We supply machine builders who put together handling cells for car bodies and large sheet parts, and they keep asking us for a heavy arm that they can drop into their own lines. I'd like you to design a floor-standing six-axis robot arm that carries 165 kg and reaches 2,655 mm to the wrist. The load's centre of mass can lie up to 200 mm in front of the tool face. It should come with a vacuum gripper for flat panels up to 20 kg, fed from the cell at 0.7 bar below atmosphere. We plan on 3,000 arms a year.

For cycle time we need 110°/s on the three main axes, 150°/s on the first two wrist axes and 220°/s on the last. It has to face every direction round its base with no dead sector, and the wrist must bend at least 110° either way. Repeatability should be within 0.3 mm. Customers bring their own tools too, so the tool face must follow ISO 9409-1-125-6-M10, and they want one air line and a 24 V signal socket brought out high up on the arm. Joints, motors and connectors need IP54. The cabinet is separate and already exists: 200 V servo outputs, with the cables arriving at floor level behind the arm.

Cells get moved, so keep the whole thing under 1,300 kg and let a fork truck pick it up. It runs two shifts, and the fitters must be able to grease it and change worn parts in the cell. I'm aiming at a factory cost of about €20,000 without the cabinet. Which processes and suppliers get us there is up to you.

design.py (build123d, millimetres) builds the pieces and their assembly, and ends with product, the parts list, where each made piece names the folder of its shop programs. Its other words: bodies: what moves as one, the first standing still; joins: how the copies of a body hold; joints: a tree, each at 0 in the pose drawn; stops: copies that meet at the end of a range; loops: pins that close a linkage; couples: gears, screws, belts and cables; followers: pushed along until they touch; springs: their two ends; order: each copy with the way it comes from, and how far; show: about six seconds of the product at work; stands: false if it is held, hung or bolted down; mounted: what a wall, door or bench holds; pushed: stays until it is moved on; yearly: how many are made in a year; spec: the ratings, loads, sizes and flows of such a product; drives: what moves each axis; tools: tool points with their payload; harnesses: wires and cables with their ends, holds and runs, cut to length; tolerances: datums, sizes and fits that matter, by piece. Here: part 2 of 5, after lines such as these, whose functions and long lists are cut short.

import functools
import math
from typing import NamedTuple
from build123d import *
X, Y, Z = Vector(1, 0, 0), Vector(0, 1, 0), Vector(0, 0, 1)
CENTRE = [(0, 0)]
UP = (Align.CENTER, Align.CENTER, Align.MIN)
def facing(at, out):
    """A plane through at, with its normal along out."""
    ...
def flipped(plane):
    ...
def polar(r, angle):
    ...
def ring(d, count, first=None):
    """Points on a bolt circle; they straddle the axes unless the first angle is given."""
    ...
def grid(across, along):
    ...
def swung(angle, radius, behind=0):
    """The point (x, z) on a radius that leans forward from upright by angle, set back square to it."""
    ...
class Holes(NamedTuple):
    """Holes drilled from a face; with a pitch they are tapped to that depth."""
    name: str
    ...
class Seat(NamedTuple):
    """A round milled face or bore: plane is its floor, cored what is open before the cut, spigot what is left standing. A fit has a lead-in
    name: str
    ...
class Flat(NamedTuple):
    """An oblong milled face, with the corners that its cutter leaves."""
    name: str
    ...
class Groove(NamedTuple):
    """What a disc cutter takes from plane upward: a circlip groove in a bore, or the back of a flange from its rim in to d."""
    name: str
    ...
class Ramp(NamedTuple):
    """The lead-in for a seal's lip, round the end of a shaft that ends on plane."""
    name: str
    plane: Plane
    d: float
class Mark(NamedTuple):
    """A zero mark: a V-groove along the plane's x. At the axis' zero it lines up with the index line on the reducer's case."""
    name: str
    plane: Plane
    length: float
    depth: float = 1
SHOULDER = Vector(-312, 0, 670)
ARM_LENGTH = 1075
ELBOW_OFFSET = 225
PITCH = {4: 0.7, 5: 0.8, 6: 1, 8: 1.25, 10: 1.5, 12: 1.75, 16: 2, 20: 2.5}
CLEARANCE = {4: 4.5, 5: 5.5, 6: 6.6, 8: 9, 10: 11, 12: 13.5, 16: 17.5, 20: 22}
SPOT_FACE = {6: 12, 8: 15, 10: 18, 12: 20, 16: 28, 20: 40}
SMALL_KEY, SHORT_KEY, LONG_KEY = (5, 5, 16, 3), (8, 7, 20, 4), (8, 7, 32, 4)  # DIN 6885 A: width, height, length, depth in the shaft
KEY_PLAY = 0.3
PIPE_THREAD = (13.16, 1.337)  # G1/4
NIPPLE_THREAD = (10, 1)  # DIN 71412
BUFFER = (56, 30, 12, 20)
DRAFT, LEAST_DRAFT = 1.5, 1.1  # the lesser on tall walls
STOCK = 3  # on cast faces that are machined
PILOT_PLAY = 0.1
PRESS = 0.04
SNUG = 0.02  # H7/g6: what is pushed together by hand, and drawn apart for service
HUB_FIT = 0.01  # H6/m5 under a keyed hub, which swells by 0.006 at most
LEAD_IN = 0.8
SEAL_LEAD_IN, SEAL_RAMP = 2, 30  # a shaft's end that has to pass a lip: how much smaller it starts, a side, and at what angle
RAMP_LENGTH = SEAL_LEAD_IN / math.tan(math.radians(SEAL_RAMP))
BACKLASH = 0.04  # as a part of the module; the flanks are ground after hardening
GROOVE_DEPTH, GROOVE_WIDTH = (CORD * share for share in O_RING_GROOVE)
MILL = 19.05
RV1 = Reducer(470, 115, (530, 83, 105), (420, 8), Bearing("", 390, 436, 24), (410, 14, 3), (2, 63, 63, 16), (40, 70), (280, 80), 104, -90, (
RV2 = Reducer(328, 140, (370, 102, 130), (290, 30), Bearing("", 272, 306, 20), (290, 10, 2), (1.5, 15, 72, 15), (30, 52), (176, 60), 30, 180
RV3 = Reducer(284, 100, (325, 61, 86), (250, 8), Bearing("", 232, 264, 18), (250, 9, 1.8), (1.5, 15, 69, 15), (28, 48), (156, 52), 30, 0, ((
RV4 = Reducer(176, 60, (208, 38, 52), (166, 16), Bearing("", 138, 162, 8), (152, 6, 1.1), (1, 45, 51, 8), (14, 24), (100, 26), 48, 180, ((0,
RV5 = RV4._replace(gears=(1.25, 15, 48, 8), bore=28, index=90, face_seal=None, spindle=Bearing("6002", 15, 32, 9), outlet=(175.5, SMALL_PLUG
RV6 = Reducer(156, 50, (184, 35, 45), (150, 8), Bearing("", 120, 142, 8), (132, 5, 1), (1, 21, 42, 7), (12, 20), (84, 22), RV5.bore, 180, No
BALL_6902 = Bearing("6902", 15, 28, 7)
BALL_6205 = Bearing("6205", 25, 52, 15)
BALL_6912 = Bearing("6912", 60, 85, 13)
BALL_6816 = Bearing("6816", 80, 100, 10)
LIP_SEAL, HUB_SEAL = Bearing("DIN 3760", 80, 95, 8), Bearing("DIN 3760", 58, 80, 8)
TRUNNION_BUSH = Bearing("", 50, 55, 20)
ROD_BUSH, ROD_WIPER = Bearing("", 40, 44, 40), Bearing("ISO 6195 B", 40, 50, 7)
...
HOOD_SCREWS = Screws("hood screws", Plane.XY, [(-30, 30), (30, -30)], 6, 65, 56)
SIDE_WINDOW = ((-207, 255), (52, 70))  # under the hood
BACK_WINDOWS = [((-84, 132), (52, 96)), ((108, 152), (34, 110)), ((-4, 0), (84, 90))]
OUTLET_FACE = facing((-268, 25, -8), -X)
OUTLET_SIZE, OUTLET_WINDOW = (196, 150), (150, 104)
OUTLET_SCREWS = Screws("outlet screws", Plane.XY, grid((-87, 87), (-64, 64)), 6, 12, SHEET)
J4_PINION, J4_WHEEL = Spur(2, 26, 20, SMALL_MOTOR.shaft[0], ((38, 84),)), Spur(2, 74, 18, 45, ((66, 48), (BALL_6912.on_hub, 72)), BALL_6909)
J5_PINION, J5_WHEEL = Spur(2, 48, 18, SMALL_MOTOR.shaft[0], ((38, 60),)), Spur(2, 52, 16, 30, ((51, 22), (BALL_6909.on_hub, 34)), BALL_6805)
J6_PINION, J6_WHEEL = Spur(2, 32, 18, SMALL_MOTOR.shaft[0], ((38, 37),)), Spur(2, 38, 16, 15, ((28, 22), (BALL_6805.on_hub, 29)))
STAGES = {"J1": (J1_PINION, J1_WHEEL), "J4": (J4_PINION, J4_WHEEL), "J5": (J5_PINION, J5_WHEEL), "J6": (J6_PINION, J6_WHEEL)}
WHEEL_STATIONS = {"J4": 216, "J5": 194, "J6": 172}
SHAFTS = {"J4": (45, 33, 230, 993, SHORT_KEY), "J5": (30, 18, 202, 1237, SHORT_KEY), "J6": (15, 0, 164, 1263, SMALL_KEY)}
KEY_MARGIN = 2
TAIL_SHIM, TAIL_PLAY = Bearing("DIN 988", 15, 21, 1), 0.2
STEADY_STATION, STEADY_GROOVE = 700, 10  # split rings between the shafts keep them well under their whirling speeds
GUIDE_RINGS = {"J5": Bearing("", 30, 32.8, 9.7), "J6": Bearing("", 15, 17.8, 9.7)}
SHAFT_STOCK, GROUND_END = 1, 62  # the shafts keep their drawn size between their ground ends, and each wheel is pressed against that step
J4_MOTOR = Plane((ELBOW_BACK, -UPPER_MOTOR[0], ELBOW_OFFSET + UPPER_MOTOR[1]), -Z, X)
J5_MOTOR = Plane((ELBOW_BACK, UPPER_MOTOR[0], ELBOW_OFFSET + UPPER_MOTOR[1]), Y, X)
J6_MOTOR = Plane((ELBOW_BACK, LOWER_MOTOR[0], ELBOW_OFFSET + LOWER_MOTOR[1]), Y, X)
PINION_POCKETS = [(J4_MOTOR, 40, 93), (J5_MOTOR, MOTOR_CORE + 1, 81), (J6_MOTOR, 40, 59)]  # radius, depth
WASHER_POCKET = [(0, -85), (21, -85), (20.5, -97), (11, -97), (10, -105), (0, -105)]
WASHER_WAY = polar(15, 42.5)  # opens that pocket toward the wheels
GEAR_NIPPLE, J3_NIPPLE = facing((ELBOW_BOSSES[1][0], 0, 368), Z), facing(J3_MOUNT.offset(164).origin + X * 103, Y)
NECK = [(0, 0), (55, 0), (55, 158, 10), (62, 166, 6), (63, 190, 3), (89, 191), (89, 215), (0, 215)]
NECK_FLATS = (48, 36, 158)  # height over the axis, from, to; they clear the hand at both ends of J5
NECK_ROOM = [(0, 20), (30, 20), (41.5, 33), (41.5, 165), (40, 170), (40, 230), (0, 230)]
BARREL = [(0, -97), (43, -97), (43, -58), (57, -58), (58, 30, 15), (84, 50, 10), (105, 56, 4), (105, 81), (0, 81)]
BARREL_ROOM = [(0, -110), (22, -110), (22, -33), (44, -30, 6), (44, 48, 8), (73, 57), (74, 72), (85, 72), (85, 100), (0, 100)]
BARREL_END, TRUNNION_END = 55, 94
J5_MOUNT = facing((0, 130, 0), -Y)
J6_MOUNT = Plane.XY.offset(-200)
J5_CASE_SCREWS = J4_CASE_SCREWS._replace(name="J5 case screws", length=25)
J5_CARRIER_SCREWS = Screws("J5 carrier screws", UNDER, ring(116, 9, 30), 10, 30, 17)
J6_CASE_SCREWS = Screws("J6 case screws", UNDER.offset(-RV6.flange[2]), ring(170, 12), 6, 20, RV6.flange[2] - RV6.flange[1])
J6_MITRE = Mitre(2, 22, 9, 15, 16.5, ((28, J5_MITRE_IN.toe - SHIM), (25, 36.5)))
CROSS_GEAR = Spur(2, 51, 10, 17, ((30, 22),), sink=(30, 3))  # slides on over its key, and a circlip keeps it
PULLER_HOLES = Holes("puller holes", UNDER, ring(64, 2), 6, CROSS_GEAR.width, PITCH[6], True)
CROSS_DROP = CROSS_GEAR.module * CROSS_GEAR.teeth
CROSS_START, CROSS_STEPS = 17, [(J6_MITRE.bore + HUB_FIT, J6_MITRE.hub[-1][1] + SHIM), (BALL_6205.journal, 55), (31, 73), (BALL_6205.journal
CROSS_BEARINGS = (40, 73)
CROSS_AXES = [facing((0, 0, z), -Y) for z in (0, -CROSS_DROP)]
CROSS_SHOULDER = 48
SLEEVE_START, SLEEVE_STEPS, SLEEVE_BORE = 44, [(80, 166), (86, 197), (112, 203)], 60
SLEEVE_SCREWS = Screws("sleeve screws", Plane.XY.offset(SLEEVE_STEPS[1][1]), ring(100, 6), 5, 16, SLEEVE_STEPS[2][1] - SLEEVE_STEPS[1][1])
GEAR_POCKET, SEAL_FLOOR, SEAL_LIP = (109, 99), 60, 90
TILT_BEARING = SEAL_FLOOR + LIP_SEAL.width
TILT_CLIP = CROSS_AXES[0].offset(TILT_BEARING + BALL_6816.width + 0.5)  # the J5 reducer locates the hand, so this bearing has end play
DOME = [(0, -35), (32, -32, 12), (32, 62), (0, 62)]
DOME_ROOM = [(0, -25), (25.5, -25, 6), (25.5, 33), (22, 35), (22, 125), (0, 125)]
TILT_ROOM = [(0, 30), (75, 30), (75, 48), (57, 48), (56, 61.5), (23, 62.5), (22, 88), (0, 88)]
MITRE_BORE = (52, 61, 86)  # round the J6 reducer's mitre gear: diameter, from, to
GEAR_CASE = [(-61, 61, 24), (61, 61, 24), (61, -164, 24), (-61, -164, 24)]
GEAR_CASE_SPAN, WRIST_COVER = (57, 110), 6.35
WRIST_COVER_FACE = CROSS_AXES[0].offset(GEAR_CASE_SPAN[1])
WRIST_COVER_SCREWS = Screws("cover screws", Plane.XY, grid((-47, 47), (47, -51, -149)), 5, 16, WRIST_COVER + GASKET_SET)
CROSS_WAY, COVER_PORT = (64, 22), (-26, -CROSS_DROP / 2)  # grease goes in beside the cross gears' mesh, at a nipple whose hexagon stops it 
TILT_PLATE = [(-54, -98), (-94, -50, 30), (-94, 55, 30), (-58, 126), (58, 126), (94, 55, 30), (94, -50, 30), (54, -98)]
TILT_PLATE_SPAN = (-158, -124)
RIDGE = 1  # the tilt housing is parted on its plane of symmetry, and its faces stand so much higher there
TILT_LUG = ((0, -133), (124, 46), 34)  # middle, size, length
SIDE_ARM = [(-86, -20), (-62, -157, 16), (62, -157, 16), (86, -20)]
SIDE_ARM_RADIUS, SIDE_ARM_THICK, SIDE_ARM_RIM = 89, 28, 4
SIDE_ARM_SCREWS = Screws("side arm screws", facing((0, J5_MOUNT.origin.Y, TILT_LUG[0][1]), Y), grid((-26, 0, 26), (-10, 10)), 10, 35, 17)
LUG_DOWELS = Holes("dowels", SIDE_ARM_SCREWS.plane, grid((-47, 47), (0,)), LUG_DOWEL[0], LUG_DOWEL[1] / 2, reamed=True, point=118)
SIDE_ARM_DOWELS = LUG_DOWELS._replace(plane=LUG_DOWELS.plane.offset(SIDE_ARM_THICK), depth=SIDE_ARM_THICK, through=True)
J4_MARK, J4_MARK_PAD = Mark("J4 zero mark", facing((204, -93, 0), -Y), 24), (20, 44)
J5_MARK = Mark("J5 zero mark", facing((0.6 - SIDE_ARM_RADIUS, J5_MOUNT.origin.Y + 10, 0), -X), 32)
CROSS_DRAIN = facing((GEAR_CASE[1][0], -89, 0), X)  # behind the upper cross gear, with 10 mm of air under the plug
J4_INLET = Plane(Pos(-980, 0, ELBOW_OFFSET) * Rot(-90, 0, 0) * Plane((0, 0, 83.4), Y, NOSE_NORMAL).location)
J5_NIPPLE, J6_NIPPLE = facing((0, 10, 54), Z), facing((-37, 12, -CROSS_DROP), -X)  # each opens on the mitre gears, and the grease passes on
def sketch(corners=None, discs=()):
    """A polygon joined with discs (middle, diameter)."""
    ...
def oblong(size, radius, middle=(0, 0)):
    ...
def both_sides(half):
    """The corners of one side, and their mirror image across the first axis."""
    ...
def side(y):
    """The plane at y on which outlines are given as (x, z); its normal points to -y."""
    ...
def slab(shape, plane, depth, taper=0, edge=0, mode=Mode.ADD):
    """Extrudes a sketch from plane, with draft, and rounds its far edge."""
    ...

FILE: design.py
def rib(corners, plane, root, foot, height):
    """A rib that stands on its root, a sketch on foot, and thins with the draft; corners on plane are its outline."""
    with BuildPart() as wedge:
        slab(root, foot, height, LEAST_DRAFT)
        slab(sketch(corners), plane.offset(-500), 1000, mode=Mode.INTERSECT)
    add(wedge.part)


def turned(profile, plane=Plane.XY, mode=Mode.ADD, arc=360):
    """Revolves corners (radius, height) about the plane's normal."""
    revolve(Plane(plane.origin, plane.x_dir, -plane.y_dir) * sketch(profile), Axis(plane.origin, plane.z_dir), arc, mode=mode)


def rod(d, start, end, plane=Plane.XY, points=CENTRE, mode=Mode.ADD):
    """Cylinders along the plane's normal."""
    with Locations(plane.offset(min(start, end))), Locations(*points):
        Cylinder(d / 2, abs(end - start), align=UP, mode=mode)


def tube(bore, d, start, end, plane=Plane.XY, mode=Mode.ADD):
    turned([(bore / 2, start), (d / 2, start), (d / 2, end), (bore / 2, end)], plane, mode)


def stepped(start, steps):
    """The corners of a row of diameters (d, end) that begins at start."""
    starts = [start] + [end for _, end in steps]
    return [corner for (d, end), z in zip(steps, starts) for corner in ((d / 2, z), (d / 2, end))]


def broken(profile, edge=0.5):
    """A section, given anticlockwise, with a chamfer on each square outer corner."""
    out = []
    for before, corner, after in zip(profile[-1:] + profile, profile, profile[1:] + profile[:1]):
        a, b = Vector(corner) - Vector(before), Vector(after) - Vector(corner)
        square = corner[0] and a.normalized().cross(b.normalized()).Z > 0.99 and min(a.length, b.length) > 2 * edge
        out += [tuple(Vector(corner) + way.normalized() * edge)[:2] for way in (-a, b)] if square else [corner]
    return out


def tap_drill(holes):
    """The drill that goes before the tap or the reamer."""
    return round(holes.d - holes.pitch + 0.01, 1) if holes.pitch else holes.d - holes.reamed * (0.3 if holes.d <= 13 else 0.5)


def drill_depth(holes):
    """How deep the drill's full diameter goes."""
    return holes.depth + (0.5 if holes.through else 3 * holes.pitch + 2 * holes.reamed)


def machine(cuts):
    """Takes the drilled and milled features off the open part."""
    tools = []
    for cut in cuts:
        with BuildPart() as tool:
            if isinstance(cut, Holes):
                r, deep = tap_drill(cut) / 2, drill_depth(cut)
                opened = [] if r == cut.d / 2 else [(cut.d / 2, -deep)] if cut.through else [(cut.d / 2, -cut.depth), (r, -cut.depth)]
                turned([(0, 0.5), (cut.d / 2, 0.5), *opened, (r, -deep), (0, -deep - r / math.tan(math.radians(cut.point / 2)))])
            elif isinstance(cut, Seat):
                r, top = cut.d / 2, cut.height
                wall = [(r, top - LEAD_IN), (r + LEAD_IN, top)] if cut.fit and not cut.spigot else [(r, top)]
                spigot = [(cut.spigot / 2 - LEAD_IN, top), (cut.spigot / 2, top - LEAD_IN)] if cut.fit and cut.spigot else [(cut.spigot / 2, top)]
                turned([(cut.spigot / 2, 0), (r, 0), *wall, *spigot])
            elif isinstance(cut, Groove):
                tube(*((cut.d, cut.rim + 10) if cut.rim else (0, cut.d)), 0, cut.width)
            elif isinstance(cut, Ramp):
                turned([(cut.d / 2 - SEAL_LEAD_IN, 0), (cut.d / 2 + SEAL_LEAD_IN, -2 * RAMP_LENGTH), (cut.d / 2 + SEAL_LEAD_IN, 0)])
            elif isinstance(cut, Mark):
                slab(sketch([(0, -cut.depth), (cut.depth + 2, 2), (-cut.depth - 2, 2)]), Plane.YZ.offset(-cut.length / 2), cut.length)
            else:
                slab(oblong((cut.length, cut.width), cut.cutter / 2), Plane.XY, cut.height)
        tools += [cut.plane * Pos(*point) * tool.part for point in getattr(cut, "points", CENTRE)]
    if tools:
        add(tools, mode=Mode.SUBTRACT)


def case_seat(rv, mount, faced, height=2 * STOCK):
    """The face and pilot bore that take a reducer's case."""
    seat, deep, cored = flipped(mount.offset(rv.flange[2])), rv.length - rv.flange[2] + 1, rv.body - 2 * STOCK
    return [Seat("reducer face", seat, faced, height, cored), Seat("reducer pilot", seat.offset(-deep), rv.body + PILOT_PLAY, deep, 0.7 * rv.body, True)]


def carrier_seat(rv, mount, deep, cored=0):
    return Seat("carrier pilot", mount, rv.lip[0] + PILOT_PLAY, deep, cored, True)


def motor_seat(motor, plane):
    """The pilot bore and tapped holes that take a motor."""
    return [Seat("motor pilot", plane.offset(-MOTOR_PILOT - 2), motor.pilot + PILOT_PLAY, MOTOR_PILOT + 2, 2 * MOTOR_CORE, True), motor.screws.on(plane).tapped]


def nipple_seat(plane):
    return Seat("grease port", plane, SPOT_FACE[12], 2 * STOCK)


def grease_port(plane, thread, wall):
    port = Holes("grease port", plane, CENTRE, thread[0], 13, thread[1])
    return [port._replace(d=tap_drill(port), depth=wall, pitch=0, through=True), port]


def buffer_hole(plane):
    return Holes("buffer", plane, CENTRE, BUFFER[2], BUFFER[3] + 3, PITCH[BUFFER[2]])


def circlip_groove(clip, plane, depth):
    return Groove("circlip groove", plane, clip.d, clip.width + 0.15, depth)


# ================================================================ castings: each has a skin, a cored room and a list of cuts

def casting(skin, room, cuts):
    with BuildPart() as piece:
        add(skin)
        if room:
            add(room, mode=Mode.SUBTRACT)
        machine(cuts)
    return piece.part


def clip_boss(seat, height):
    slab(sketch(discs=[((0, 0), CLIP_BOSS)]), seat.offset(-height), height, 5, 2)


def stop_pocket():
    """The V that the J1 stop pin lies in, on one wall or the other, with room for its heel."""
    (x, _, pivot), (_, floor, lip), r = STOP_AXIS.origin, STOP_LEVELS, STOP_PIN[0] / 2
    wall = [swung(-STOP_TILT, along, -r) for along in (25, lip - pivot + r)]
    with BuildPart() as pocket:
        for y, z in [(wall[0][0] - 1.5, floor - pivot), *wall]:
            with BuildSketch(Plane((x, 0, pivot + z))):
                RectangleRounded(STOP_POCKET + 2 * z * math.tan(math.radians(DRAFT)), 2 * y, 12)
        loft(ruled=True)
    return pocket.part


def base_skin():
    a, b = BASE_HALF
    floor = Plane.XY.offset(-STOCK)
    with BuildPart() as skin:
        feet = [(-a, b - FOOT_CORNER, 20), (FOOT_CORNER - a, b, 20), (a - FOOT_CORNER, b, 20), (a, b - FOOT_CORNER, 20)]
        slab(sketch(both_sides(feet)), floor, FOOT_HEIGHT + STOCK, DRAFT, 5)
        slab(sketch(both_sides(DECK_SIDE)), floor, DECK_HEIGHT + STOCK, LEAST_DRAFT, 4)
        slab(sketch(both_sides(BOX_SIDE)), floor, BOX_HEIGHT + STOCK, LEAST_DRAFT, 3)
        for (x, y), way in grid(BASE_PADS, (-1, 1)):
            slab(oblong(BASE_PAD, 5, (x, way * y)), floor, DECK_HEIGHT - 15, LEAST_DRAFT)
        turned(BASE_NECK)
        for middle, size in BASE_LEDGES:
            slab(oblong(size, 6, middle), Plane.XY.offset(DECK_HEIGHT - 6), LEDGE_HEIGHT - DECK_HEIGHT + 6, DRAFT, 2)
        slab(oblong(MARK_BOSS, 6), J1_MARK.plane.offset(-40), 40, DRAFT, 2)
        slab(oblong(STOP_BOSS, 14, (STOP_AXIS.origin.X, 0)), Plane.XY.offset(BOX_HEIGHT - 2), STOP_LEVELS[2] - BOX_HEIGHT + 2, DRAFT, 3)
        add(stop_pocket(), mode=Mode.SUBTRACT)
    return skin.part


def base_room():
    below = Plane.XY.offset(-10)
    with BuildPart() as room:
        slab(sketch(both_sides(BASE_ROOM_SIDE)), below, DECK_HEIGHT - BASE_WALL + 10, DRAFT, 10)
        slab(sketch(both_sides(BOX_ROOM_SIDE)), below, BOX_HEIGHT - BASE_WALL + 10, DRAFT, 10)
        for way in ring(2, 4):
            slab(sketch(BASE_RIB), Plane((0, 0, 0), way, (way[1], -way[0])).offset(-RIB / 2), RIB, mode=Mode.SUBTRACT)
        slab(sketch(BASE_LUG), Plane.YZ.offset(AXIS_CLIPS[0].origin.X), -RIB, mode=Mode.SUBTRACT)
        slab(oblong(BASE_POST, 12), flipped(BASE_CLAMP).offset(-STOCK), 80, -DRAFT, mode=Mode.SUBTRACT)
        slab(oblong((STOP_WELL,) * 2, 10, (STOP_AXIS.origin.X, 0)), Plane.XY.offset(STOP_LEVELS[0]), 80, mode=Mode.SUBTRACT)
        slab(sketch([(u * way, z) for way in (-1, 1) for u, z in [(STOP_WELL / 2 - 4, STOP_LEVELS[1]), (STOP_BOSS[1] / 2 - 10, BOX_HEIGHT)][::way]]), Plane.YZ.offset(STOP_AXIS.origin.X - 28), 56, mode=Mode.SUBTRACT)
        slab(oblong((60, BASE_NOTCH[0]), 8, (-BASE_HALF[0] + 10, 0)), below, BASE_NOTCH[1] + 10, DRAFT)
        slab(oblong(PANEL_WINDOW, 15), PANEL_FACE.offset(20), -60)
        rod(PIPE_STEPS[0][0] - 2 * STOCK, 140, 220)
    return room.part


BASE_CUTS = [
    Flat("underside", facing((60, 0, 0), -Z), 880, 660, STOCK),
    J1_CARRIER_SCREWS.on(J1_MOUNT).spotted(2 * STOCK),
    Flat("clamp post", BASE_CLAMP, BASE_POST[0] + 12, BASE_POST[1] + 12, STOCK, MILL), clamp_screws(BASE_CLAMP).tapped, EARTH_SCREW.tapped,
    Holes("floor bolts", UNDER, FLOOR_BOLTS, FLOOR_HOLE, FOOT_HEIGHT, through=True),
    carrier_seat(RV1, J1_MOUNT, BASE_NECK[-1][1] - J1_MOUNT.origin.Z, PIPE_STEPS[0][0] - 2 * STOCK),
    Seat("pipe bore", Plane.XY.offset(155), PIPE_STEPS[0][0] - PRESS, 45, PIPE_STEPS[0][0] - 2 * STOCK, True),
    Flat("panel face", PANEL_FACE, 490, 250, 2 * STOCK + 1), PANEL_SCREWS.on(PANEL_FACE).tapped, J1_MARK,
    *[Flat("fork-lift pad", plane, 60, 116, 2 * STOCK, MILL) for plane in BRACKET_FACES],
]
PIVOT_HOLE = Holes("stop pivot", STOP_AXIS.offset(STOP_WELL / 2), CENTRE, STOP_PIVOT.d, (STOP_WELL + STOP_PIVOT.width) / 2, reamed=True, point=118)
BASE_SPOTS = [Seat("floor bolts", Plane.XY.offset(FOOT_HEIGHT - 2), SPOT_FACE[20], STOCK, points=FLOOR_BOLTS)]
BASE_JIG = [J1_CARRIER_SCREWS.clear._replace(plane=Plane.XY.offset(BASE_NECK[-1][1]), depth=50), JACKING_HOLES, FIXTURE_HOLES, CLIP_SCREW.on(AXIS_CLIPS[0]).tapped_through(RIB),
            *[BRACKET_SCREWS.on(plane).tapped._replace(depth=BASE_PAD_THREAD) for plane in BRACKET_FACES]]


def make_base():
    return casting(base_skin(), base_room(), BASE_CUTS + BASE_SPOTS + BASE_JIG + [PIVOT_HOLE])


def turret_skin():
    bottom, floor, rim = PLATFORM_LEVELS
    trunnion = (TRUNNION.X, TRUNNION.Z)
    near, far = TRUNNION.Y - CHEEK_GAP, TRUNNION.Y + CHEEK_GAP
    with BuildPart() as far_wall:
        slab(sketch(FAR_CHEEK, [(trunnion, TRUNNION_BOSS)]), side(far), 2 - CHEEK, DRAFT, 4)
        slab(oblong(CABLE_ARCH[1], 30, CABLE_ARCH[0]), side(far - 5), -2 * CHEEK, DRAFT, mode=Mode.SUBTRACT)
        slab(oblong(TURRET_LUG, 10, (12 - TURRET_LUG[0] / 2, 0)), AXIS_CLIPS[1], -RIB, DRAFT)
        slab(sketch(CHEEK_RIB), side(far - 4), -44, DRAFT, 4)
        for x in GUSSETS:
            rib(GUSSET, Plane.YZ, oblong((GUSSET_ROOT, 300), 10, (x, 0)), Plane.XY.offset(bottom), 420)
    with BuildPart() as skin:
        slab(sketch(PLATFORM), Plane.XY.offset(bottom), rim - bottom, DRAFT, 6)
        slab(sketch(TRAY), Plane.XY.offset(rim + 1), floor - rim - 1, 3, 5, Mode.SUBTRACT)
        turned(TURRET_DISC)
        turned(PIPE_BOSS)
        slab(oblong((BIG_MOTOR.square + 4,) * 2, 20), J1_MOTOR.offset(-76), 76 + STOCK, DRAFT)
        slab(sketch(NEAR_CHEEK, [(trunnion, TRUNNION_BOSS)]), side(near), CHEEK - 2, DRAFT, 4)
        add(far_wall.part)
        for plane in TRUNNION_FACES:
            slab(sketch(discs=[((0, 0), PIN_CAP[0] + 12)]), plane.offset(-6), 6 + STOCK, 10)
        slab(sketch(NOSE), side(NOSE_SPAN[1]), NOSE_SPAN[1] - NOSE_SPAN[0], 0, 4)
        slab(sketch(REAR_STOP), Plane(SHOULDER + Y * NOSE_SPAN[1], X, -Y), NOSE_SPAN[1] - NOSE_SPAN[0], 0, 4)
        turned(J2_RING, J2_SEAT)
        turned(J2_LEDGE, Plane(J2_SEAT.location * Rot(0, 0, J2_LEDGE_ARC[0])), arc=J2_LEDGE_ARC[1])
        slab(sketch(both_sides(J1_DOG)), Plane.XY.offset(TURRET_DISC[0][1]), J1_DOG_HEIGHT, DRAFT, 4)
        for angle in SKIRT_RIBS:
            rib(SKIRT_RIB, Plane((0, 0, 0), polar(1, angle), polar(1, angle - 90)), oblong((700, RIB + 2), 4), Plane((0, 0, 300), polar(1, angle), Z), 80)
        clip_boss(TURRET_CLIP, 20)
        for middle, size in CHEEK_PADS:
            slab(oblong(size, 10, middle), side(near - 10), CHEEK - 4, 5, 2)
    return skin.part


def turret_room():
    with BuildPart() as room:
        turned(TURRET_ROOM)
        rod(2 * MOTOR_CORE, -70, 20, J1_MOTOR)
        turned(J2_ROOM, J2_SEAT)
    return room.part


def pin_seat(plane, d, depth):
    """The face, bore and tapped holes for one of the balancer's flanged pins."""
    return [Seat("pin face", plane, PIN_CAP[0] + 22, 2 * STOCK), Seat("pin bore", plane.offset(-depth - 2), d, depth + 2, fit=True), PIN_SCREWS.on(plane).tapped]


TURRET_CUTS = [
    *case_seat(RV1, J1_MOUNT, RV1.flange[0] + 4),
    Seat("seal bore", J1_SEAL, LIP_SEAL.d, 12, 90, True),
    Holes("J1 case screws", flipped(J1_CASE_SCREWS.on(J1_MOUNT).plane), [(x, -y) for x, y in J1_CASE_SCREWS.points], CLEARANCE[12], J1_CASE_SCREWS.grip + 14, through=True),
    Flat("motor pad", J1_MOTOR, BIG_MOTOR.square + 24, BIG_MOTOR.square + 24, STOCK), *motor_seat(BIG_MOTOR, J1_MOTOR),
    nipple_seat(J1_NIPPLE), *grease_port(J1_NIPPLE, NIPPLE_THREAD, 34),
    *case_seat(RV2, J2_SEAT, RV2.flange[0] + 4, 26), J2_CASE_SCREWS.on(J2_SEAT).tapped,
    Seat("motor face", J2_MOTOR, 270, STOCK, 2 * MOTOR_CORE), *motor_seat(BIG_MOTOR, J2_MOTOR),
    nipple_seat(J2_NIPPLE), *grease_port(J2_NIPPLE, NIPPLE_THREAD, 50),
    *[cut for plane in TRUNNION_FACES for cut in pin_seat(plane, TRUNNION_BUSH.bore, CHEEK)],
]
TURRET_SPOTS = J1_CASE_SCREWS.on(J1_MOUNT).spotted(78)
TURRET_JIG = [
    *map(buffer_hole, J2_BUFFERS), Holes("stop holes", flipped(J2_SEAT.offset(J2_LEDGE[0][1])), J2_LEDGE_HOLES, 8, 14, PITCH[8]),
    *[CLIP_SCREW.on(seat).tapped for seat in (DECK_CLIP, TRAY_CLIP, TURRET_CLIP)], UNION_SCREW.on(UNION_CLIP).tapped, CLIP_SCREW.on(flipped(AXIS_CLIPS[1]).offset(RIB)).tapped_through(RIB),
    clamp_screws(flipped(TURRET_CLAMP).offset(CHEEK - 2)).tapped_through(CHEEK - 2),
    Holes("bracket pads", side(TRUNNION.Y - CHEEK_GAP - CHEEK - 6), [(x + way * PAD_PITCH * (a > b), z + way * PAD_PITCH * (a < b)) for ((x, z), (a, b)), way in grid(CHEEK_PADS, (-0.5, 0.5))], 12, 18, PITCH[12]),
]


def make_turret():
    return casting(turret_skin(), turret_room(), [*TURRET_CUTS, TURRET_SPOTS, *TURRET_JIG])


def arm_side(inset=0):
    """The lower arm seen along its joints: two hubs, a straight front and a waisted back."""
    r, back = HUB_RADIUS - inset, ARM_BACK - inset
    with BuildSketch() as shape:
        with BuildLine():
            ends = []
            for z, way, waist in ((0, 1, ARM_WAIST[0] + inset), (ARM_LENGTH, -1, ARM_WAIST[1] + inset)):
                angle = way * math.degrees(math.acos((back + waist) / (r + waist)))
                touch = Vector(polar(r, angle)) + (0, z)
                ends.append((back, z + polar(r + waist, angle)[1]))
                ThreePointArc((-r, z), (0, z - way * r), touch)
                RadiusArc(touch, ends[-1], way * waist)
            Line(*ends)
            Line((-r, 0), (-r, ARM_LENGTH))
        make_face()
    return shape.sketch

def arm_skin():
    with BuildPart() as skin:
        slab(arm_side(-2), side(ARM_OUTSIDE - 1), -300, LEAST_DRAFT)
        slab(sketch(ARM_FRONT), Plane.YZ.offset(-200), 400, mode=Mode.INTERSECT)
        fillet(skin.edges() - skin.edges().filter_by(Axis.X) - skin.edges().filter_by(lambda edge: abs(edge.tangent_at(0.5).Y) > 0.99), ARM_EDGE)
        for way in (-1, 1):
            slab(sketch(CRANK_LUG, [((CRANK, 0), CRANK_BOSS)]), side(TRUNNION.Y - way * FORK_GAP / 2), way * ((FORK_WIDTH - FORK_GAP) / 2 + 2), DRAFT)
            rod(FORK_PAD, way * (PAD_GAP / 2 - STOCK), way * FORK_GAP, side(TRUNNION.Y), [(CRANK, 0)])
        slab(sketch(ARM_STOP), side(ARM_STOP_SPAN[0]), ARM_STOP_SPAN[0] - ARM_STOP_SPAN[1], LEAST_DRAFT)
        slab(sketch(ARM_STOP_POCKET), side(ARM_STOP_SPAN[0]), -24, 3, mode=Mode.SUBTRACT)
        slab(sketch(discs=[ARM_STOP_FLUTE]), side(ARM_STOP_SPAN[1]), ARM_STOP_SPAN[1] - ARM_FRONT[0][0] - 4, DRAFT, mode=Mode.SUBTRACT)
        for block in J3_BUFFER_BLOCKS:
            slab(sketch(block), facing((0, J3_STOP_SPAN[0], ARM_LENGTH), -Y), J3_STOP_SPAN[0] - J3_STOP_SPAN[1], 0, 3)
        slab(oblong((ARM_COVER[0] + 4, ARM_COVER[1] + 4), 12), ARM_COVER_FACE.offset(-6), 6 + STOCK, 5)
        for plane in ARM_CLAMPS:
            slab(oblong(CLAMP_POST, 8), plane.offset(-22), 22 + STOCK, 5)
        for spots, d, face in ((ARM_BOSSES, ARM_BOSS, ARM_OUTSIDE), (HUB_BOSSES, HUB_BOSS, HUB_FACE)):
            for spot in spots:
                slab(sketch(discs=[(spot, d)]), side(face + 6), BOSS_HEIGHT + 6, 10, 2)
        turned(J2_WELL, J2_MOUNT, Mode.SUBTRACT)
        turned(J2_RECESS, flipped(J2_MOUNT), Mode.SUBTRACT)
        turned(J3_RECESS, flipped(J3_SEAT), Mode.SUBTRACT)
        loft([facing(J3_SEAT.origin, -Y).offset(level) * sketch(corners) for level, corners in J3_SCOOP.items()], ruled=True, mode=Mode.SUBTRACT)
        for floor, size in TROUGHS:
            slab(oblong(size, 18), floor.offset(50), -50, 3, 6, Mode.SUBTRACT)
        for seat in ARM_CLIPS:
            clip_boss(seat, 20)
        slab(oblong(GATE_PAD, 2), GATE_FACE, -6)
    return skin.part


def arm_room():
    with BuildPart() as room:
        slab(arm_side(ARM_WALL - 2), side(ARM_OUTSIDE - 1), -300, LEAST_DRAFT)
        slab(sketch(ARM_ROOM_FRONT), Plane.YZ.offset(-200), 400, mode=Mode.INTERSECT)
        rod(2 * HUB_RADIUS + 2, 0, 400, side(0), [(0, 0), (0, ARM_LENGTH + 6)], Mode.SUBTRACT)
        for floor, size in TROUGHS:
            slab(oblong([across + 2 * ARM_WALL for across in size], 30), floor.offset(50), -50 - ARM_WALL, 3, 16, Mode.SUBTRACT)
        for plane in CORE_HOLES:
            rod(CORE_PLUG.d - 2 * STOCK, -2 * ARM_WALL, 10, plane)
    return room.part


ARM_CUTS = [
    carrier_seat(RV2, J2_MOUNT, J2_WELL[0][1]), carrier_seat(RV3, J3_SEAT, 7), *ARM_MARKS,
    *[Seat("core hole", plane.offset(-CORE_PLUG.width - 1), CORE_PLUG.d, CORE_PLUG.width + 1, CORE_PLUG.d - 2 * STOCK, True) for plane in CORE_HOLES],
    J2_CARRIER_SCREWS.on(J2_MOUNT).spotted(STOCK), J3_CARRIER_SCREWS.on(J3_SEAT).spotted(STOCK),
    *pin_seat(CRANK_FACE, EYE_BEARING.bore, FORK_WIDTH + 2),
    *[Groove("fork pad", CRANK_FACE.offset(-depth), FORK_PAD + 4, 4, depth) for depth in ((FORK_WIDTH - PAD_GAP) / 2 + 4, (FORK_WIDTH + PAD_GAP) / 2)],
    Flat("cover pad", ARM_COVER_FACE, ARM_COVER[0] + 6, ARM_COVER[1] + 6, 3 * STOCK, MILL), ARM_COVER_SCREWS.on(ARM_COVER_FACE).tapped,
    *[cut for plane in ARM_CLAMPS for cut in (Flat("clamp pad", plane, CLAMP_POST[0] + 6, CLAMP_POST[1] + 6, 3 * STOCK, MILL), clamp_screws(plane).tapped)],
]
ARM_HOLES = [screws.clear._replace(plane=screws.heads.offset(2), depth=screws.grip + 9) for screws in (J2_CARRIER_SCREWS.on(J2_MOUNT), J3_CARRIER_SCREWS.on(J3_SEAT))]
ARM_JIG = [*ARM_HOLES, *[cut for plane in GREASE_PLUGS for cut in grease_port(plane, PIPE_THREAD, 46)], *[CLIP_SCREW.on(seat).tapped for seat in ARM_CLIPS],
           *map(buffer_hole, J3_BUFFERS), *[Holes("bracket bosses", side(face - BOSS_HEIGHT), spots, 8, 12, PITCH[8]) for spots, face in ((ARM_BOSSES, ARM_OUTSIDE), (HUB_BOSSES, HUB_FACE))]]


def make_lower_arm():
    return casting(arm_skin(), arm_room(), ARM_CUTS + ARM_JIG)


def case_skin():
    with BuildPart() as skin:
        turned([(0, CASE_FRONT), (CASE_RADIUS, CASE_FRONT), *CASE_SEAM, (CASE_RADIUS, CASE_BACK, 14), (0, CASE_BACK)], Plane.YZ)
        slab(sketch(CASE_FLANGE), CASE_FACE.offset(STOCK), -CASE_FLANGE_LENGTH - STOCK, DRAFT)
        rod(CASE_BOSS, 2 - CHEEK_GAP - STOCK, CHEEK_GAP - 2 + STOCK, Plane.XZ)
        for way in (-1, 1):
            slab(oblong((BOSS_PAD[0],) * 2, 20), side(way * (BOSS_PAD[1] - 24)), -24 * way, DRAFT, 3)
        slab(oblong(LIFTING_PAD, 6), LIFTING_FACE.offset(-LIFTING_PAD_HEIGHT), LIFTING_PAD_HEIGHT, 10, 2)
    return skin.part


def case_room():
    with BuildPart() as room:
        turned([(0, CASE_FRONT - 20), (CASE_RADIUS - CASE_WALL, CASE_FRONT - 20), (CASE_RADIUS - CASE_WALL, CASE_BACK - CASE_WALL, 8), (0, CASE_BACK - CASE_WALL)], Plane.YZ)
    return room.part


BUSH_SEATS = [facing(Y * way * BUSH_FLOOR, Y * way) for way in (-1, 1)]
CASE_CUTS = [
    Seat("front face", CASE_FACE, 370, STOCK, 2 * (CASE_RADIUS - CASE_WALL)), FRONT_PLATE_SCREWS.on(CASE_FACE).tapped,
    *[cut for seat in BUSH_SEATS for cut in (Seat("boss face", seat.offset(TRUNNION_BUSH.width), CASE_BOSS + 6, STOCK), Seat("bush bore", seat, TRUNNION_BUSH.d, TRUNNION_BUSH.width, fit=True))],
]


def make_balancer_case():
    return casting(case_skin(), case_room(), [*CASE_CUTS, CASE_VENTS, LIFTING_HOLE])


def spring_steps():
    for d, height in SPRING_STEPS:
        slab(sketch(discs=[((0, 0), d)]), Plane.XY, -height, DRAFT, 1)


def front_plate_skin():
    with BuildPart() as skin:
        slab(sketch(CASE_FLANGE), Plane.XY.offset(-STOCK), FRONT_PLATE + STOCK, DRAFT, 4)
        spring_steps()
        slab(sketch(discs=[((0, 0), ROD_HUB[0])]), Plane.XY, -ROD_HUB[1], DRAFT, 4)
        slab(sketch(discs=[((0, 0), WIPER_BOSS[0])]), Plane.XY.offset(FRONT_PLATE), WIPER_BOSS[1], DRAFT, 1)
    return skin.part


def front_plate_room():
    with BuildPart() as room:
        turned(GREASE_CHAMBER)
    return room.part


FRONT_PLATE_CUTS = [
    Seat("wiper bore", WIPER_SEAT, ROD_WIPER.d, ROD_WIPER.width, 2 * GREASE_CHAMBER[1][0], True),
    Seat("spring face", UNDER, 370, STOCK, spigot=SPRING_STEPS[0][0] + 1),
    Seat("bush bore", flipped(WIPER_SEAT.offset(1)), ROD_BUSH.d, WIPER_SEAT.origin.Z + ROD_HUB[1] + 1, fit=True),
    FRONT_PLATE_SCREWS.clear._replace(plane=UNDER, depth=FRONT_PLATE), FRONT_PLATE_SCREWS.spotted(7),
]
FRONT_PLATE_JIG = grease_port(ROD_NIPPLE, NIPPLE_THREAD, 58)


def make_front_plate():
    return casting(front_plate_skin(), front_plate_room(), FRONT_PLATE_CUTS + FRONT_PLATE_JIG)


def piston_skin():
    with BuildPart() as skin:
        slab(sketch(discs=[((0, 0), PISTON[0])]), Plane.XY, PISTON[1], DRAFT, 6)
        spring_steps()
        slab(sketch(discs=[((0, 0), PISTON_BOSS[0])]), Plane.XY.offset(PISTON[1]), PISTON_BOSS[1], DRAFT, 1)
    return skin.part


PISTON_CUTS = [Seat("rod seat", UNDER, ROD_D + PILOT_PLAY, SPRING_STEPS[-1][1], fit=True), PISTON_SCREW.spotted(13), PISTON_SCREW.clear]


def make_piston():
    return casting(piston_skin(), None, PISTON_CUTS)


def elbow_skin():
    with BuildPart() as skin:
        slab(sketch(ELBOW_BOX), side(-ELBOW_HALF), -2 * ELBOW_HALF)
        front, back = (ELBOW_PARTING.from_local_coords(corner[:2]) for corner in ELBOW_BOX[:2])
        split(bisect_by=Plane(Plane(front + Z / 2, back - front, (back - front).cross(Y)).location * Rot(LEAST_DRAFT, 0, 0)))
        fillet(skin.faces().sort_by(Axis.Z)[0].edges().sort_by(SortBy.LENGTH)[-2:], 6)
        fillet([edge for face in skin.faces().filter_by(Axis.Y) for edge in face.edges()], 3)
        for depth in (9, -15):
            slab(sketch(ELBOW_WEB), ELBOW_PARTING, depth, DRAFT)
        for corners, root in ELBOW_GUSSETS:
            rib(corners, Plane.XY, sketch(root), ELBOW_PARTING, -2 * ELBOW_HALF)
        slab(sketch(ELBOW_BRIDGE), side(BRIDGE_SPAN[0]), BRIDGE_SPAN[0] - BRIDGE_SPAN[1], DRAFT, 6)
        slab(sketch(BRIDGE_BLEND), Plane.XY.offset(-112), 186)
        slab(sketch(ELBOW_DOG), side(-ELBOW_HALF + 5), -DOG_FACE - ELBOW_HALF + 5, 0, 3)
        slab(sketch(DOG_ROOM), side(DOG_FACE + DOG_WALL), DOG_FACE + 2 * DOG_WALL + ELBOW_HALF, mode=Mode.SUBTRACT)
        turned(J3_RING, J3_MOUNT)
        slab(oblong(REST_PAD, 3), facing(J3_MOUNT.offset(102).origin + X * (J3_RING[2][0] + 0.6), X), -14)
        slab(oblong((BIG_MOTOR.square + 2,) * 2, 18), J3_MOTOR.offset(-30), 30 + STOCK, DRAFT)
        rod(2 * ELBOW_HALF - 1, FOREARM_ROOT - 26, FOREARM_ROOT + STOCK, J4_AXIS)
        for plane in (J4_MOTOR, J5_MOTOR, J6_MOTOR):
            slab(oblong((SMALL_MOTOR.square - 2,) * 2, 10), plane.offset(-13), 13 + STOCK, DRAFT)
        slab(oblong(OUTLET_SIZE, 10), OUTLET_FACE.offset(-6), 6 + STOCK, DRAFT)
        slab(oblong((HOOD[0] - 2,) * 2, 14), HOOD_FACE.offset(-14), 14 + STOCK)
        rod(ARM_BOSS, -14, 0, Plane.XY.offset(GEAR_NIPPLE.origin.Z), ELBOW_BOSSES)
        slab(oblong((36, 44), 17, (0, 4)), LIFTING_LUG.plane.offset(-30), 30, DRAFT, 3)
    return skin.part


def elbow_room():
    """The cable space, and the gear space that a wall parts from it."""
    with BuildPart() as room:
        slab(sketch(CABLE_ROOM), side(ELBOW_HALF - 10), 2 * ELBOW_HALF - 20, 0, 8)
        slab(sketch(BRIDGE_ROOM), side(BRIDGE_ROOM_SPAN[0]), BRIDGE_ROOM_SPAN[0] - BRIDGE_ROOM_SPAN[1])
        slab(oblong(SIDE_WINDOW[1], 25, SIDE_WINDOW[0]), side(-ELBOW_HALF - 10), -40)
        for middle, size in BACK_WINDOWS:
            slab(oblong(size, 12, middle), Plane.YZ.offset(ELBOW_BACK + 4), -54)
        rod(2 * (GEAR_ROOM[1][0] + GEAR_WALL), 0, 300, J4_AXIS, mode=Mode.SUBTRACT)
        for plane, r, depth in PINION_POCKETS:
            turned([(0, 10), (MOTOR_CORE + GEAR_WALL, 10), (MOTOR_CORE + GEAR_WALL, -18), (r + GEAR_WALL, -28), (r + GEAR_WALL, -depth - GEAR_WALL), (0, -depth - GEAR_WALL)], plane, Mode.SUBTRACT)
        middle, size, bottom, top = SUMP
        slab(oblong([across + 2 * GEAR_WALL for across in size], 14, middle), Plane.XY.offset(top), bottom - top - GEAR_WALL, 0, 8, Mode.SUBTRACT)
        rod(DRAIN_BOSS, 0, middle[1] - ELBOW_HALF, GEAR_DRAIN, mode=Mode.SUBTRACT)
        for plane in TIE_BRIDGES:
            slab(oblong(TIE_BRIDGE[:2], 4), plane, -TIE_BRIDGE[2], mode=Mode.SUBTRACT)
            slab(oblong((TIE_SLOT[0], 2 * TIE_BRIDGE[1]), 2), plane.offset(-TIE_SLOT[2]), -TIE_SLOT[1])
        slab(oblong(size, 8, middle), Plane.XY.offset(top), bottom - top, 0, 3)
        turned(GEAR_ROOM, J4_AXIS)
        middle, size, bottom, top = GREASE_ROOM
        slab(oblong(size, 12, middle), Plane.XY.offset(bottom), top - bottom, 0, 6)
        for plane, r, depth in PINION_POCKETS:
            turned([(0, 20), (MOTOR_CORE, 20), (MOTOR_CORE, -12), (r, -22), (r, -depth, 6), (0, -depth)], plane)
        turned(WASHER_POCKET, J4_MOTOR)
        rod(2 * WASHER_POCKET[2][0] - 1, WASHER_POCKET[0][1], WASHER_POCKET[2][1], J4_MOTOR, [WASHER_WAY])
        slab(oblong(OUTLET_WINDOW, 15), OUTLET_FACE.offset(20), -45)
        turned(J3_ROOM, J3_MOUNT)
    return room.part


TAIL_FLOOR = SHAFTS["J6"][2] - TAIL_PLAY
ELBOW_CUTS = [
    *case_seat(RV3, J3_MOUNT, RV3.flange[0] + 9), J3_CASE_SCREWS.on(J3_MOUNT).tapped._replace(depth=46),
    Flat("hood pad", HOOD_FACE, HOOD[0] + 4, HOOD[0] + 4, STOCK, MILL), HOOD_SCREWS.on(HOOD_FACE).tapped,
    Flat("motor pad", J3_MOTOR, BIG_MOTOR.square + 24, BIG_MOTOR.square + 24, STOCK), *motor_seat(ELBOW_MOTOR, J3_MOTOR),
    Flat("upper motor pads", facing((ELBOW_BACK, 0, J5_MOTOR.origin.Z), X), 2 * ELBOW_HALF + 20, SMALL_MOTOR.square + 12, STOCK),
    Flat("lower motor pad", J6_MOTOR, SMALL_MOTOR.square + 9, SMALL_MOTOR.square + 9, STOCK),
    *[cut for plane in (J4_MOTOR, J5_MOTOR, J6_MOTOR) for cut in motor_seat(SMALL_MOTOR, plane)],
    Seat("forearm face", FOREARM_SCREWS.plane, 2 * FOREARM_FLANGE + 12, STOCK, 154),
    Seat("O-ring recess", J4_AXIS.offset(FOREARM_ROOT - GROOVE_DEPTH), FOREARM_SPIGOT[0] + 2 * GROOVE_WIDTH, GROOVE_DEPTH, 154),
    Seat("forearm pilot", J4_AXIS.offset(FOREARM_ROOT - 8), FOREARM_SPIGOT[0] + PILOT_PLAY, 8 - GROOVE_DEPTH, 154, True), FOREARM_SCREWS.tapped,
    Seat("throat", J4_AXIS.offset(THROAT[0]), THROAT[1], FOREARM_ROOT - 8 - THROAT[0], 154),
    Seat("wheel relief", J4_AXIS.offset(WHEEL_RELIEF[0]), WHEEL_RELIEF[1], GEAR_ROOM[0][1] - WHEEL_RELIEF[0]),
    Seat("tail relief", J4_AXIS.offset(TAIL_FLOOR - 1), BALL_6902.d - 4, WHEEL_RELIEF[0] - TAIL_FLOOR + 1),
    Seat("tail bearing", J4_AXIS.offset(TAIL_FLOOR), BALL_6902.d + SNUG, WHEEL_RELIEF[0] - TAIL_FLOOR, fit=True),
    Flat("outlet pad", OUTLET_FACE, OUTLET_SIZE[0] + 20, OUTLET_SIZE[1] + 20, STOCK), OUTLET_SCREWS.on(OUTLET_FACE).tapped,
    nipple_seat(J3_NIPPLE), *grease_port(J3_NIPPLE, NIPPLE_THREAD, 32),
]
ELBOW_JIG = [*grease_port(GEAR_NIPPLE, NIPPLE_THREAD, 28), *grease_port(GEAR_DRAIN, PIPE_THREAD, 102), LIFTING_LUG,
             Holes("bracket bosses", Plane.XY.offset(GEAR_NIPPLE.origin.Z), ELBOW_BOSSES[::2], 8, 12, PITCH[8]),
             Holes("stop holes", flipped(J3_MOUNT.offset(J3_RING[0][1])), J3_RING_HOLES, 8, 16, PITCH[8]),
             *[Holes("clip holes", plane, CENTRE, 8, 10, PITCH[8]) for plane in ELBOW_CLIP_HOLES]]


def make_elbow_housing():
    return casting(elbow_skin(), elbow_room(), ELBOW_CUTS + ELBOW_JIG)


def hood_skin():
    with BuildPart() as skin:
        slab(oblong((HOOD[0],) * 2, 12), Plane.XY.offset(-STOCK), HOOD[1] + STOCK, 2 * DRAFT, 3)
    return skin.part


def hood_room():
    with BuildPart() as room:
        turned(HOOD_ROOM)
    return room.part


HOOD_CUTS = [Flat("foot", UNDER, HOOD[0] + 30, HOOD[0] + 30, STOCK), Seat("bush bore", Plane.XY.offset(GROMMET_SEAT), HOOD_BUSH.d - 1, HOOD[1] - GROMMET_SEAT, 42, True),
             HOOD_SCREWS.spotted(9), HOOD_SCREWS.clear, CONDUIT_SCREWS.on(Plane.XY.offset(HOOD[1])).tapped]


def make_cable_hood():
    return casting(hood_skin(), hood_room(), HOOD_CUTS)


def forearm_skin():
    length, width, height, _ = FOREARM_PAD
    with BuildPart() as skin:
        turned(FOREARM_SKIN, J4_AXIS)
        for station in FOREARM_PADS:
            slab(oblong((width + 4, length + 4), width / 2, (-station, 0)), Plane.XY.offset(ELBOW_OFFSET + 50), height - 50 + 2, 2 * DRAFT)
    return skin.part


def forearm_room():
    with BuildPart() as room:
        turned(FOREARM_ROOM, J4_AXIS)
    return room.part


FOREARM_BACK = flipped(FOREARM_SCREWS.plane)
FOREARM_HOLES = FOREARM_SCREWS.clear._replace(plane=FOREARM_BACK, depth=ROOT_FLANGE + STOCK)
PAD_FACES = [Plane((-station, 0, ELBOW_OFFSET + FOREARM_PAD[2]), Y, Z) for station in FOREARM_PADS]
FOREARM_CUTS = [
    Seat("spigot end", FOREARM_BACK.offset(FOREARM_SPIGOT[1]), 210, 4, 78),
    Seat("root face", FOREARM_BACK, 2 * FOREARM_FLANGE + 12, FOREARM_SPIGOT[1], fit=True, spigot=FOREARM_SPIGOT[0]),
    Seat("bearing bore", FOREARM_BACK.offset(FOREARM_SPIGOT[1] - BALL_6912.width), BALL_6912.housing, BALL_6912.width, 78, True),
    Groove("screw face", FOREARM_BACK.offset(-ROOT_FLANGE - 8), 218, 8, 32, 2 * FOREARM_FLANGE),
    *case_seat(RV4, J4_SEAT, RV4.flange[0] + 16), J4_CASE_SCREWS.on(J4_SEAT).tapped_through(26),
    Seat("seal bore", HUB_SEAL_SEAT, HUB_SEAL.d, HUB_SEAL.width + 1, 66, True),
    *[cut for plane in PAD_FACES for cut in (Flat("pad", plane, FOREARM_PAD[0] + 8, FOREARM_PAD[1] + 6, 2, MILL),
                                             Holes("pad", plane, grid((-FOREARM_PAD[3] / 2, FOREARM_PAD[3] / 2), (0,)), 8, 16, PITCH[8]))],
]
FOREARM_JIG = [Holes("grease port", J4_INLET, CENTRE, PIPE_THREAD[0], 16, PIPE_THREAD[1], True)]


def make_forearm():
    return casting(forearm_skin(), forearm_room(), [*FOREARM_CUTS, FOREARM_HOLES, *FOREARM_JIG])


def wrist_skin():
    height, start, end = NECK_FLATS
    with BuildPart() as skin:
        turned(NECK, Plane.YZ)
        for way in (-1, 1):
            slab(sketch([(start - 40, way * height), (end - 8, way * height), (end + 8, way * (height + 16)), (start - 40, way * (height + 16))]), side(70), 140, mode=Mode.SUBTRACT)
        turned(BARREL, facing((0, 0, 0), Y))
        slab(oblong(J4_MARK_PAD, 4), J4_MARK.plane, -10)
    return skin.part


def wrist_room():
    with BuildPart() as room:
        turned(NECK_ROOM, Plane.YZ)
        turned(BARREL_ROOM, facing((0, 0, 0), Y))
    return room.part


def cross_bore(axis, mouth):
    """The seat of a cross shaft's two bearings, with its shoulder and circlip groove."""
    clip = CROSS_BEARINGS[1] + BALL_6205.width
    return [Seat("shaft bore", axis.offset(CROSS_BEARINGS[0]), BALL_6205.housing, mouth - CROSS_BEARINGS[0], 44, True),
            Seat("shoulder", axis.offset(30), CROSS_SHOULDER, CROSS_BEARINGS[0] - 30, 44), circlip_groove(CLIP_52, axis.offset(clip), GEAR_CASE_SPAN[1] - clip)]

WRIST_CUTS = [
    carrier_seat(RV4, J4_MOUNT, 5, 80),
    Seat("sleeve collar", Plane.YZ.offset(SLEEVE_STEPS[1][1]), SLEEVE_STEPS[2][0] + 1, J4_MOUNT.origin.X - SLEEVE_STEPS[1][1], 80), SLEEVE_SCREWS.on(Plane.YZ).tapped,
    Seat("sleeve pilot", Plane.YZ.offset(SLEEVE_STEPS[0][1] - 2), SLEEVE_STEPS[1][0] + SNUG, SLEEVE_STEPS[1][1] - SLEEVE_STEPS[0][1] + 2, 80, True),
    Groove("screw face", J4_MOUNT.offset(-J4_CARRIER_SCREWS.grip - 8), 133, 8, 32, 178),
    J4_CARRIER_SCREWS.clear._replace(plane=J4_MOUNT),
    *case_seat(RV5, J5_MOUNT, RV5.flange[0] + 16), J5_CASE_SCREWS.on(J5_MOUNT).tapped,
    Seat("trunnion end", CROSS_AXES[0].offset(TRUNNION_END), 92, STOCK, 44),
    Seat("trunnion", CROSS_AXES[0].offset(BARREL_END), 122, TRUNNION_END - BARREL_END, fit=True, spigot=BALL_6816.journal),
    Groove("bearing clip", TILT_CLIP, CLIP_80.bore, CLIP_80.width + 0.15, TRUNNION_END - TILT_BEARING, BALL_6816.bore),
    *cross_bore(CROSS_AXES[0], TRUNNION_END), nipple_seat(J5_NIPPLE), J4_MARK,
]
WRIST_JIG = grease_port(J5_NIPPLE, NIPPLE_THREAD, 14)


def make_wrist_body():
    return casting(wrist_skin(), wrist_room(), WRIST_CUTS + WRIST_JIG)


def tilt_block(y, z, half, corner=0, inner=None):
    """Half of a block between two values of y and two of z, drafted from the parting; its corners and the edge of its inner face are rounded."""
    with BuildPart() as block:
        slab(sketch([(y[0], z[0]), (y[1], z[0]), (y[1], z[1]), (y[0], z[1])]), Plane.YZ, half, LEAST_DRAFT)
        if corner:
            fillet(block.faces().sort_by(Axis.X)[-1].edges().filter_by(Axis.Y), corner)
            fillet(block.faces().sort_by(Axis.Y)[inner].edges().sort_by(Axis.X)[1:], 5)
    return block.part


def tilt_skin():
    bottom, top = TILT_PLATE_SPAN
    (half, head, corner), (_, foot, _) = GEAR_CASE[1:3]
    (_, level), (width, height), length = TILT_LUG
    lug = J5_MOUNT.origin.Y
    with BuildPart() as skin:
        add(tilt_block((-120, 150), (bottom - RIDGE, top + RIDGE), 100))
        slab(sketch(TILT_PLATE), Plane.XY.offset(bottom - 2), top - bottom + 4, DRAFT, mode=Mode.INTERSECT)
        fillet(skin.faces().sort_by(Axis.Z)[-1].edges().sort_by(Axis.X)[1:], 12)
        add(tilt_block((-GEAR_CASE_SPAN[1] - STOCK - RIDGE, -GEAR_CASE_SPAN[0]), (foot - RIDGE, head + RIDGE), half, corner, -1))
        add(tilt_block((lug - length, lug + STOCK + RIDGE), (level - height / 2, level + height / 2), width / 2, 12, 0))
        mirror(about=Plane.YZ)
        turned(DOME, CROSS_AXES[1])
        slab(oblong((70, 130), 34.5, (0, -31)), Plane.XY.offset(top - 2), -CROSS_DROP - top, 10)
        slab(sketch(discs=[((0, 0), 19)]), J6_NIPPLE.offset(-10), 10, 2 * DRAFT)
    return skin.part


def tilt_room():
    with BuildPart() as room:
        turned(DOME_ROOM, CROSS_AXES[1])
        turned(TILT_ROOM, J6_MOUNT)
        rod(SEAL_LIP - 2 * STOCK, 50, 125, CROSS_AXES[0])
        for axis in CROSS_AXES:
            rod(GEAR_POCKET[0] - 4, GEAR_POCKET[1] + 2, 125, axis)
    return room.part


TILT_CUTS = [
    *case_seat(RV6, J6_MOUNT, RV6.flange[0] + 2, 10), J6_CASE_SCREWS.on(J6_MOUNT).tapped,
    Seat("mitre bore", flipped(J6_MOUNT.offset(MITRE_BORE[2])), MITRE_BORE[0], MITRE_BORE[2] - MITRE_BORE[1], 44),
    Flat("cover face", facing(WRIST_COVER_FACE.origin - Z * CROSS_DROP / 2, -Y), 150, 256, STOCK + RIDGE), WRIST_COVER_SCREWS.on(WRIST_COVER_FACE).tapped,
    Seat("gear pockets", CROSS_AXES[0].offset(GEAR_POCKET[1]), GEAR_POCKET[0], GEAR_CASE_SPAN[1] - GEAR_POCKET[1], 44, points=[(0, 0), (0, -CROSS_DROP)]),
    Flat("grease way", facing((0, -GEAR_POCKET[1] - 1, -CROSS_DROP / 2), -Y), *CROSS_WAY, GEAR_CASE_SPAN[1] - GEAR_POCKET[1] - 1, MILL),
    Seat("bearing bore", CROSS_AXES[0].offset(TILT_BEARING), BALL_6816.housing, GEAR_POCKET[1] - TILT_BEARING, SEAL_LIP - 2 * STOCK, True),
    Seat("seal bore", CROSS_AXES[0].offset(SEAL_FLOOR), LIP_SEAL.d, LIP_SEAL.width, SEAL_LIP - 2 * STOCK, True),
    Seat("seal lip", CROSS_AXES[0].offset(GEAR_CASE_SPAN[0] - 2), SEAL_LIP, 5, SEAL_LIP - 2 * STOCK),
    *cross_bore(CROSS_AXES[1], GEAR_POCKET[1]),
    Flat("lug", SIDE_ARM_SCREWS.plane, TILT_LUG[1][0] + 30, TILT_LUG[1][1] + 24, STOCK + RIDGE), SIDE_ARM_SCREWS.tapped,
]
TILT_JIG = [Holes("grease outlet", CROSS_DRAIN, CENTRE, PIPE_THREAD[0], 12, PIPE_THREAD[1], True), Holes("grease port", J6_NIPPLE, CENTRE, NIPPLE_THREAD[0], 14, NIPPLE_THREAD[1], True)]


def make_tilt_housing():
    reamed_to_floor = LUG_DOWELS._replace(depth=drill_depth(LUG_DOWELS), reamed=False)
    return casting(tilt_skin(), tilt_room(), [*TILT_CUTS, *TILT_JIG, reamed_to_floor])


def side_arm_skin():
    with BuildPart() as skin:
        slab(sketch(SIDE_ARM, [((0, 0), 2 * SIDE_ARM_RADIUS)]), J5_MOUNT.offset(SIDE_ARM_RIM), -SIDE_ARM_THICK - SIDE_ARM_RIM, 2 * DRAFT, 10)
    return skin.part


SIDE_ARM_CUTS = [
    carrier_seat(RV5, J5_MOUNT, SIDE_ARM_RIM), Flat("foot", flipped(SIDE_ARM_SCREWS.plane), TILT_LUG[1][0] + 76, TILT_LUG[1][1] + 10, SIDE_ARM_RIM),
    *[cut for screws in (J5_CARRIER_SCREWS.on(J5_MOUNT), SIDE_ARM_SCREWS) for cut in (screws.spotted(SIDE_ARM_THICK - screws.grip + 1), screws.clear)],
    J5_MARK,
]


def make_side_arm():
    return casting(side_arm_skin(), None, [*SIDE_ARM_CUTS, SIDE_ARM_DOWELS])


# ================================================================ gears

def flank(module, teeth, count=5):
    """Radius and half the tooth's angle, from the root to the tip of a 20 degree involute."""
    pitch = module * teeth / 2
    base, root, tip = pitch * math.cos(math.radians(20)), pitch - 1.25 * module, pitch + module
    involute = lambda r: math.tan(math.acos(base / r)) - math.acos(base / r)
    half = (math.pi - BACKLASH) * module / 4 / pitch + involute(pitch)
    start = max(base, root)
    points = [(r, math.degrees(half - involute(r))) for r in (start + (tip - start) * (k / (count - 1)) ** 1.4 for k in range(count))]
    return [(root, points[0][1])] * (root < start) + points


@functools.cache
def toothed(module, teeth):
    """The outline of a spur gear, with a tooth on +x."""
    points, step = flank(module, teeth), 360 / teeth
    rising, falling = [polar(r, -a) for r, a in points], [polar(r, a) for r, a in points[::-1]]
    with BuildLine() as tooth:
        for corners in (rising[-5:], falling[:5]):
            ThreePointArc(*corners[::2])
        Line(rising[-1], falling[0])
        Polyline(*falling[4:], *(polar(r, step - a) for r, a in points[:-4]))
    return Face(Wire([edge.rotate(Axis.Z, k * step) for k in range(teeth) for edge in tooth.edges()]))


def key_for(bore):
    return SMALL_KEY if bore < 20 else SHORT_KEY


def keyway_reach(bore):
    _, height, _, depth = key_for(bore)
    return bore / 2 + height - depth + KEY_PLAY


def keyed_bore(bore, start, end, lead=0):
    """A bore with a keyway on +x, and a lead-in at its end."""
    rod(bore, start, end, mode=Mode.SUBTRACT)
    if lead:
        turned([(0, end - lead), (bore / 2, end - lead), (bore / 2 + lead, end), (0, end)], mode=Mode.SUBTRACT)
    with Locations((0, 0, start)):
        Box(keyway_reach(bore), key_for(bore)[0], end - start, align=(Align.MIN, Align.CENTER, Align.MIN), mode=Mode.SUBTRACT)


def key_place(d, z, key):
    """The floor of a key's seat on the +x side of a shaft along z."""
    return Plane((d / 2 - key[3], 0, z), Z, X)


def key_seat(d, z, key):
    with Locations(key_place(d, z, key)):
        add(make_key(key), mode=Mode.SUBTRACT)


def spur_section(gear):
    """The turned blank."""
    seat = gear.recess
    mouth = [(seat.in_gear, seat.width), (seat.d - 4, seat.width + 0.5)] if seat else [gear.sink] if gear.sink else []
    inside = stepped(0, [*mouth, (gear.bore, gear.length)])
    return broken(stepped(0, [(gear.module * (gear.teeth + 2), gear.width), *gear.hub]) + inside[::-1])


def spur(gear, keyed=True):
    with BuildPart() as wheel:
        turned(spur_section(gear))
        with BuildSketch():
            Circle(gear.module * (gear.teeth + 4) / 2)
            add(scale(toothed(gear.module, gear.teeth), 1, mode=Mode.PRIVATE), mode=Mode.SUBTRACT)
        extrude(amount=gear.width, mode=Mode.SUBTRACT)
        if keyed:
            keyed_bore(gear.bore, 0, gear.length)
    return wheel.part


J1_WHEEL_CUTS = [J1_WHEEL_SCREWS.spotted(J1_WHEEL.width - J1_WHEEL_SCREWS.grip), J1_WHEEL_SCREWS.clear]


def make_j1_wheel():
    with BuildPart() as wheel:
        add(spur(J1_WHEEL, keyed=False))
        machine(J1_WHEEL_CUTS)
    return wheel.part


def make_j1_pinion():
    return spur(J1_PINION)


def make_j4_pinion():
    return spur(J4_PINION)


def make_j5_pinion():
    return spur(J5_PINION)


def make_j6_pinion():
    return spur(J6_PINION)


def make_j4_wheel():
    return spur(J4_WHEEL)


def make_j5_wheel():
    return spur(J5_WHEEL)


def make_j6_wheel():
    return spur(J6_WHEEL)


def make_cross_gear():
    with BuildPart() as gear:
        add(spur(CROSS_GEAR))
        machine([PULLER_HOLES])
    return gear.part


# ================================================================ shafts and turned pieces

def wheel_seat(axis):
    """Where the wheel's hub ends along a drive shaft."""
    return WHEEL_STATIONS[axis] + STAGES[axis][1].length - SHAFTS[axis][2]


def shaft_keys(axis):
    """Where the two keys of a drive shaft lie along it."""
    _, _, start, end, key = SHAFTS[axis]
    return max(0, WHEEL_STATIONS[axis] - start) + KEY_MARGIN + key[2] / 2, end - start - KEY_MARGIN - key[2] / 2


def shaft_ends(axis):
    """The two ground ends: tight in the wheel, and sliding in the gear at the front."""
    d, _, start, end, _ = SHAFTS[axis]
    length, rear, front = end - start, (d + HUB_FIT) / 2, (d - SNUG) / 2
    return [(rear - LEAD_IN, 0), (rear, LEAD_IN), (rear, wheel_seat(axis))], [(front, length - GROUND_END), (front, length - LEAD_IN), (front - LEAD_IN, length)]


def drive_shaft(axis):
    d, bore, start, end, key = SHAFTS[axis]
    rear, front = shaft_ends(axis)
    with BuildPart() as shaft:
        turned([(bore / 2, 0), *rear, *stepped(rear[-1][1], [(d + SHAFT_STOCK, front[0][1])]), *front, (bore / 2, end - start)])
        for z in shaft_keys(axis):
            key_seat(d, z, key)
        if axis in GUIDE_RINGS:
            tube(d, 2 * d, STEADY_STATION - start, STEADY_STATION - start + STEADY_GROOVE, mode=Mode.SUBTRACT)
    return shaft.part


def make_j4_shaft():
    return drive_shaft("J4")


def make_j5_shaft():
    return drive_shaft("J5")


def make_j6_shaft():
    return drive_shaft("J6")


CROSS_SECTION = broken([(0, CROSS_START), *stepped(CROSS_START, CROSS_STEPS), (0, CROSS_STEPS[-1][1])])
CROSS_KEYS = [(J6_MITRE.bore, 27), (CROSS_GEAR.bore, 97.5)]
CROSS_CLIP = CROSS_STEPS[-1][1] - CROSS_GEAR.sink[1]
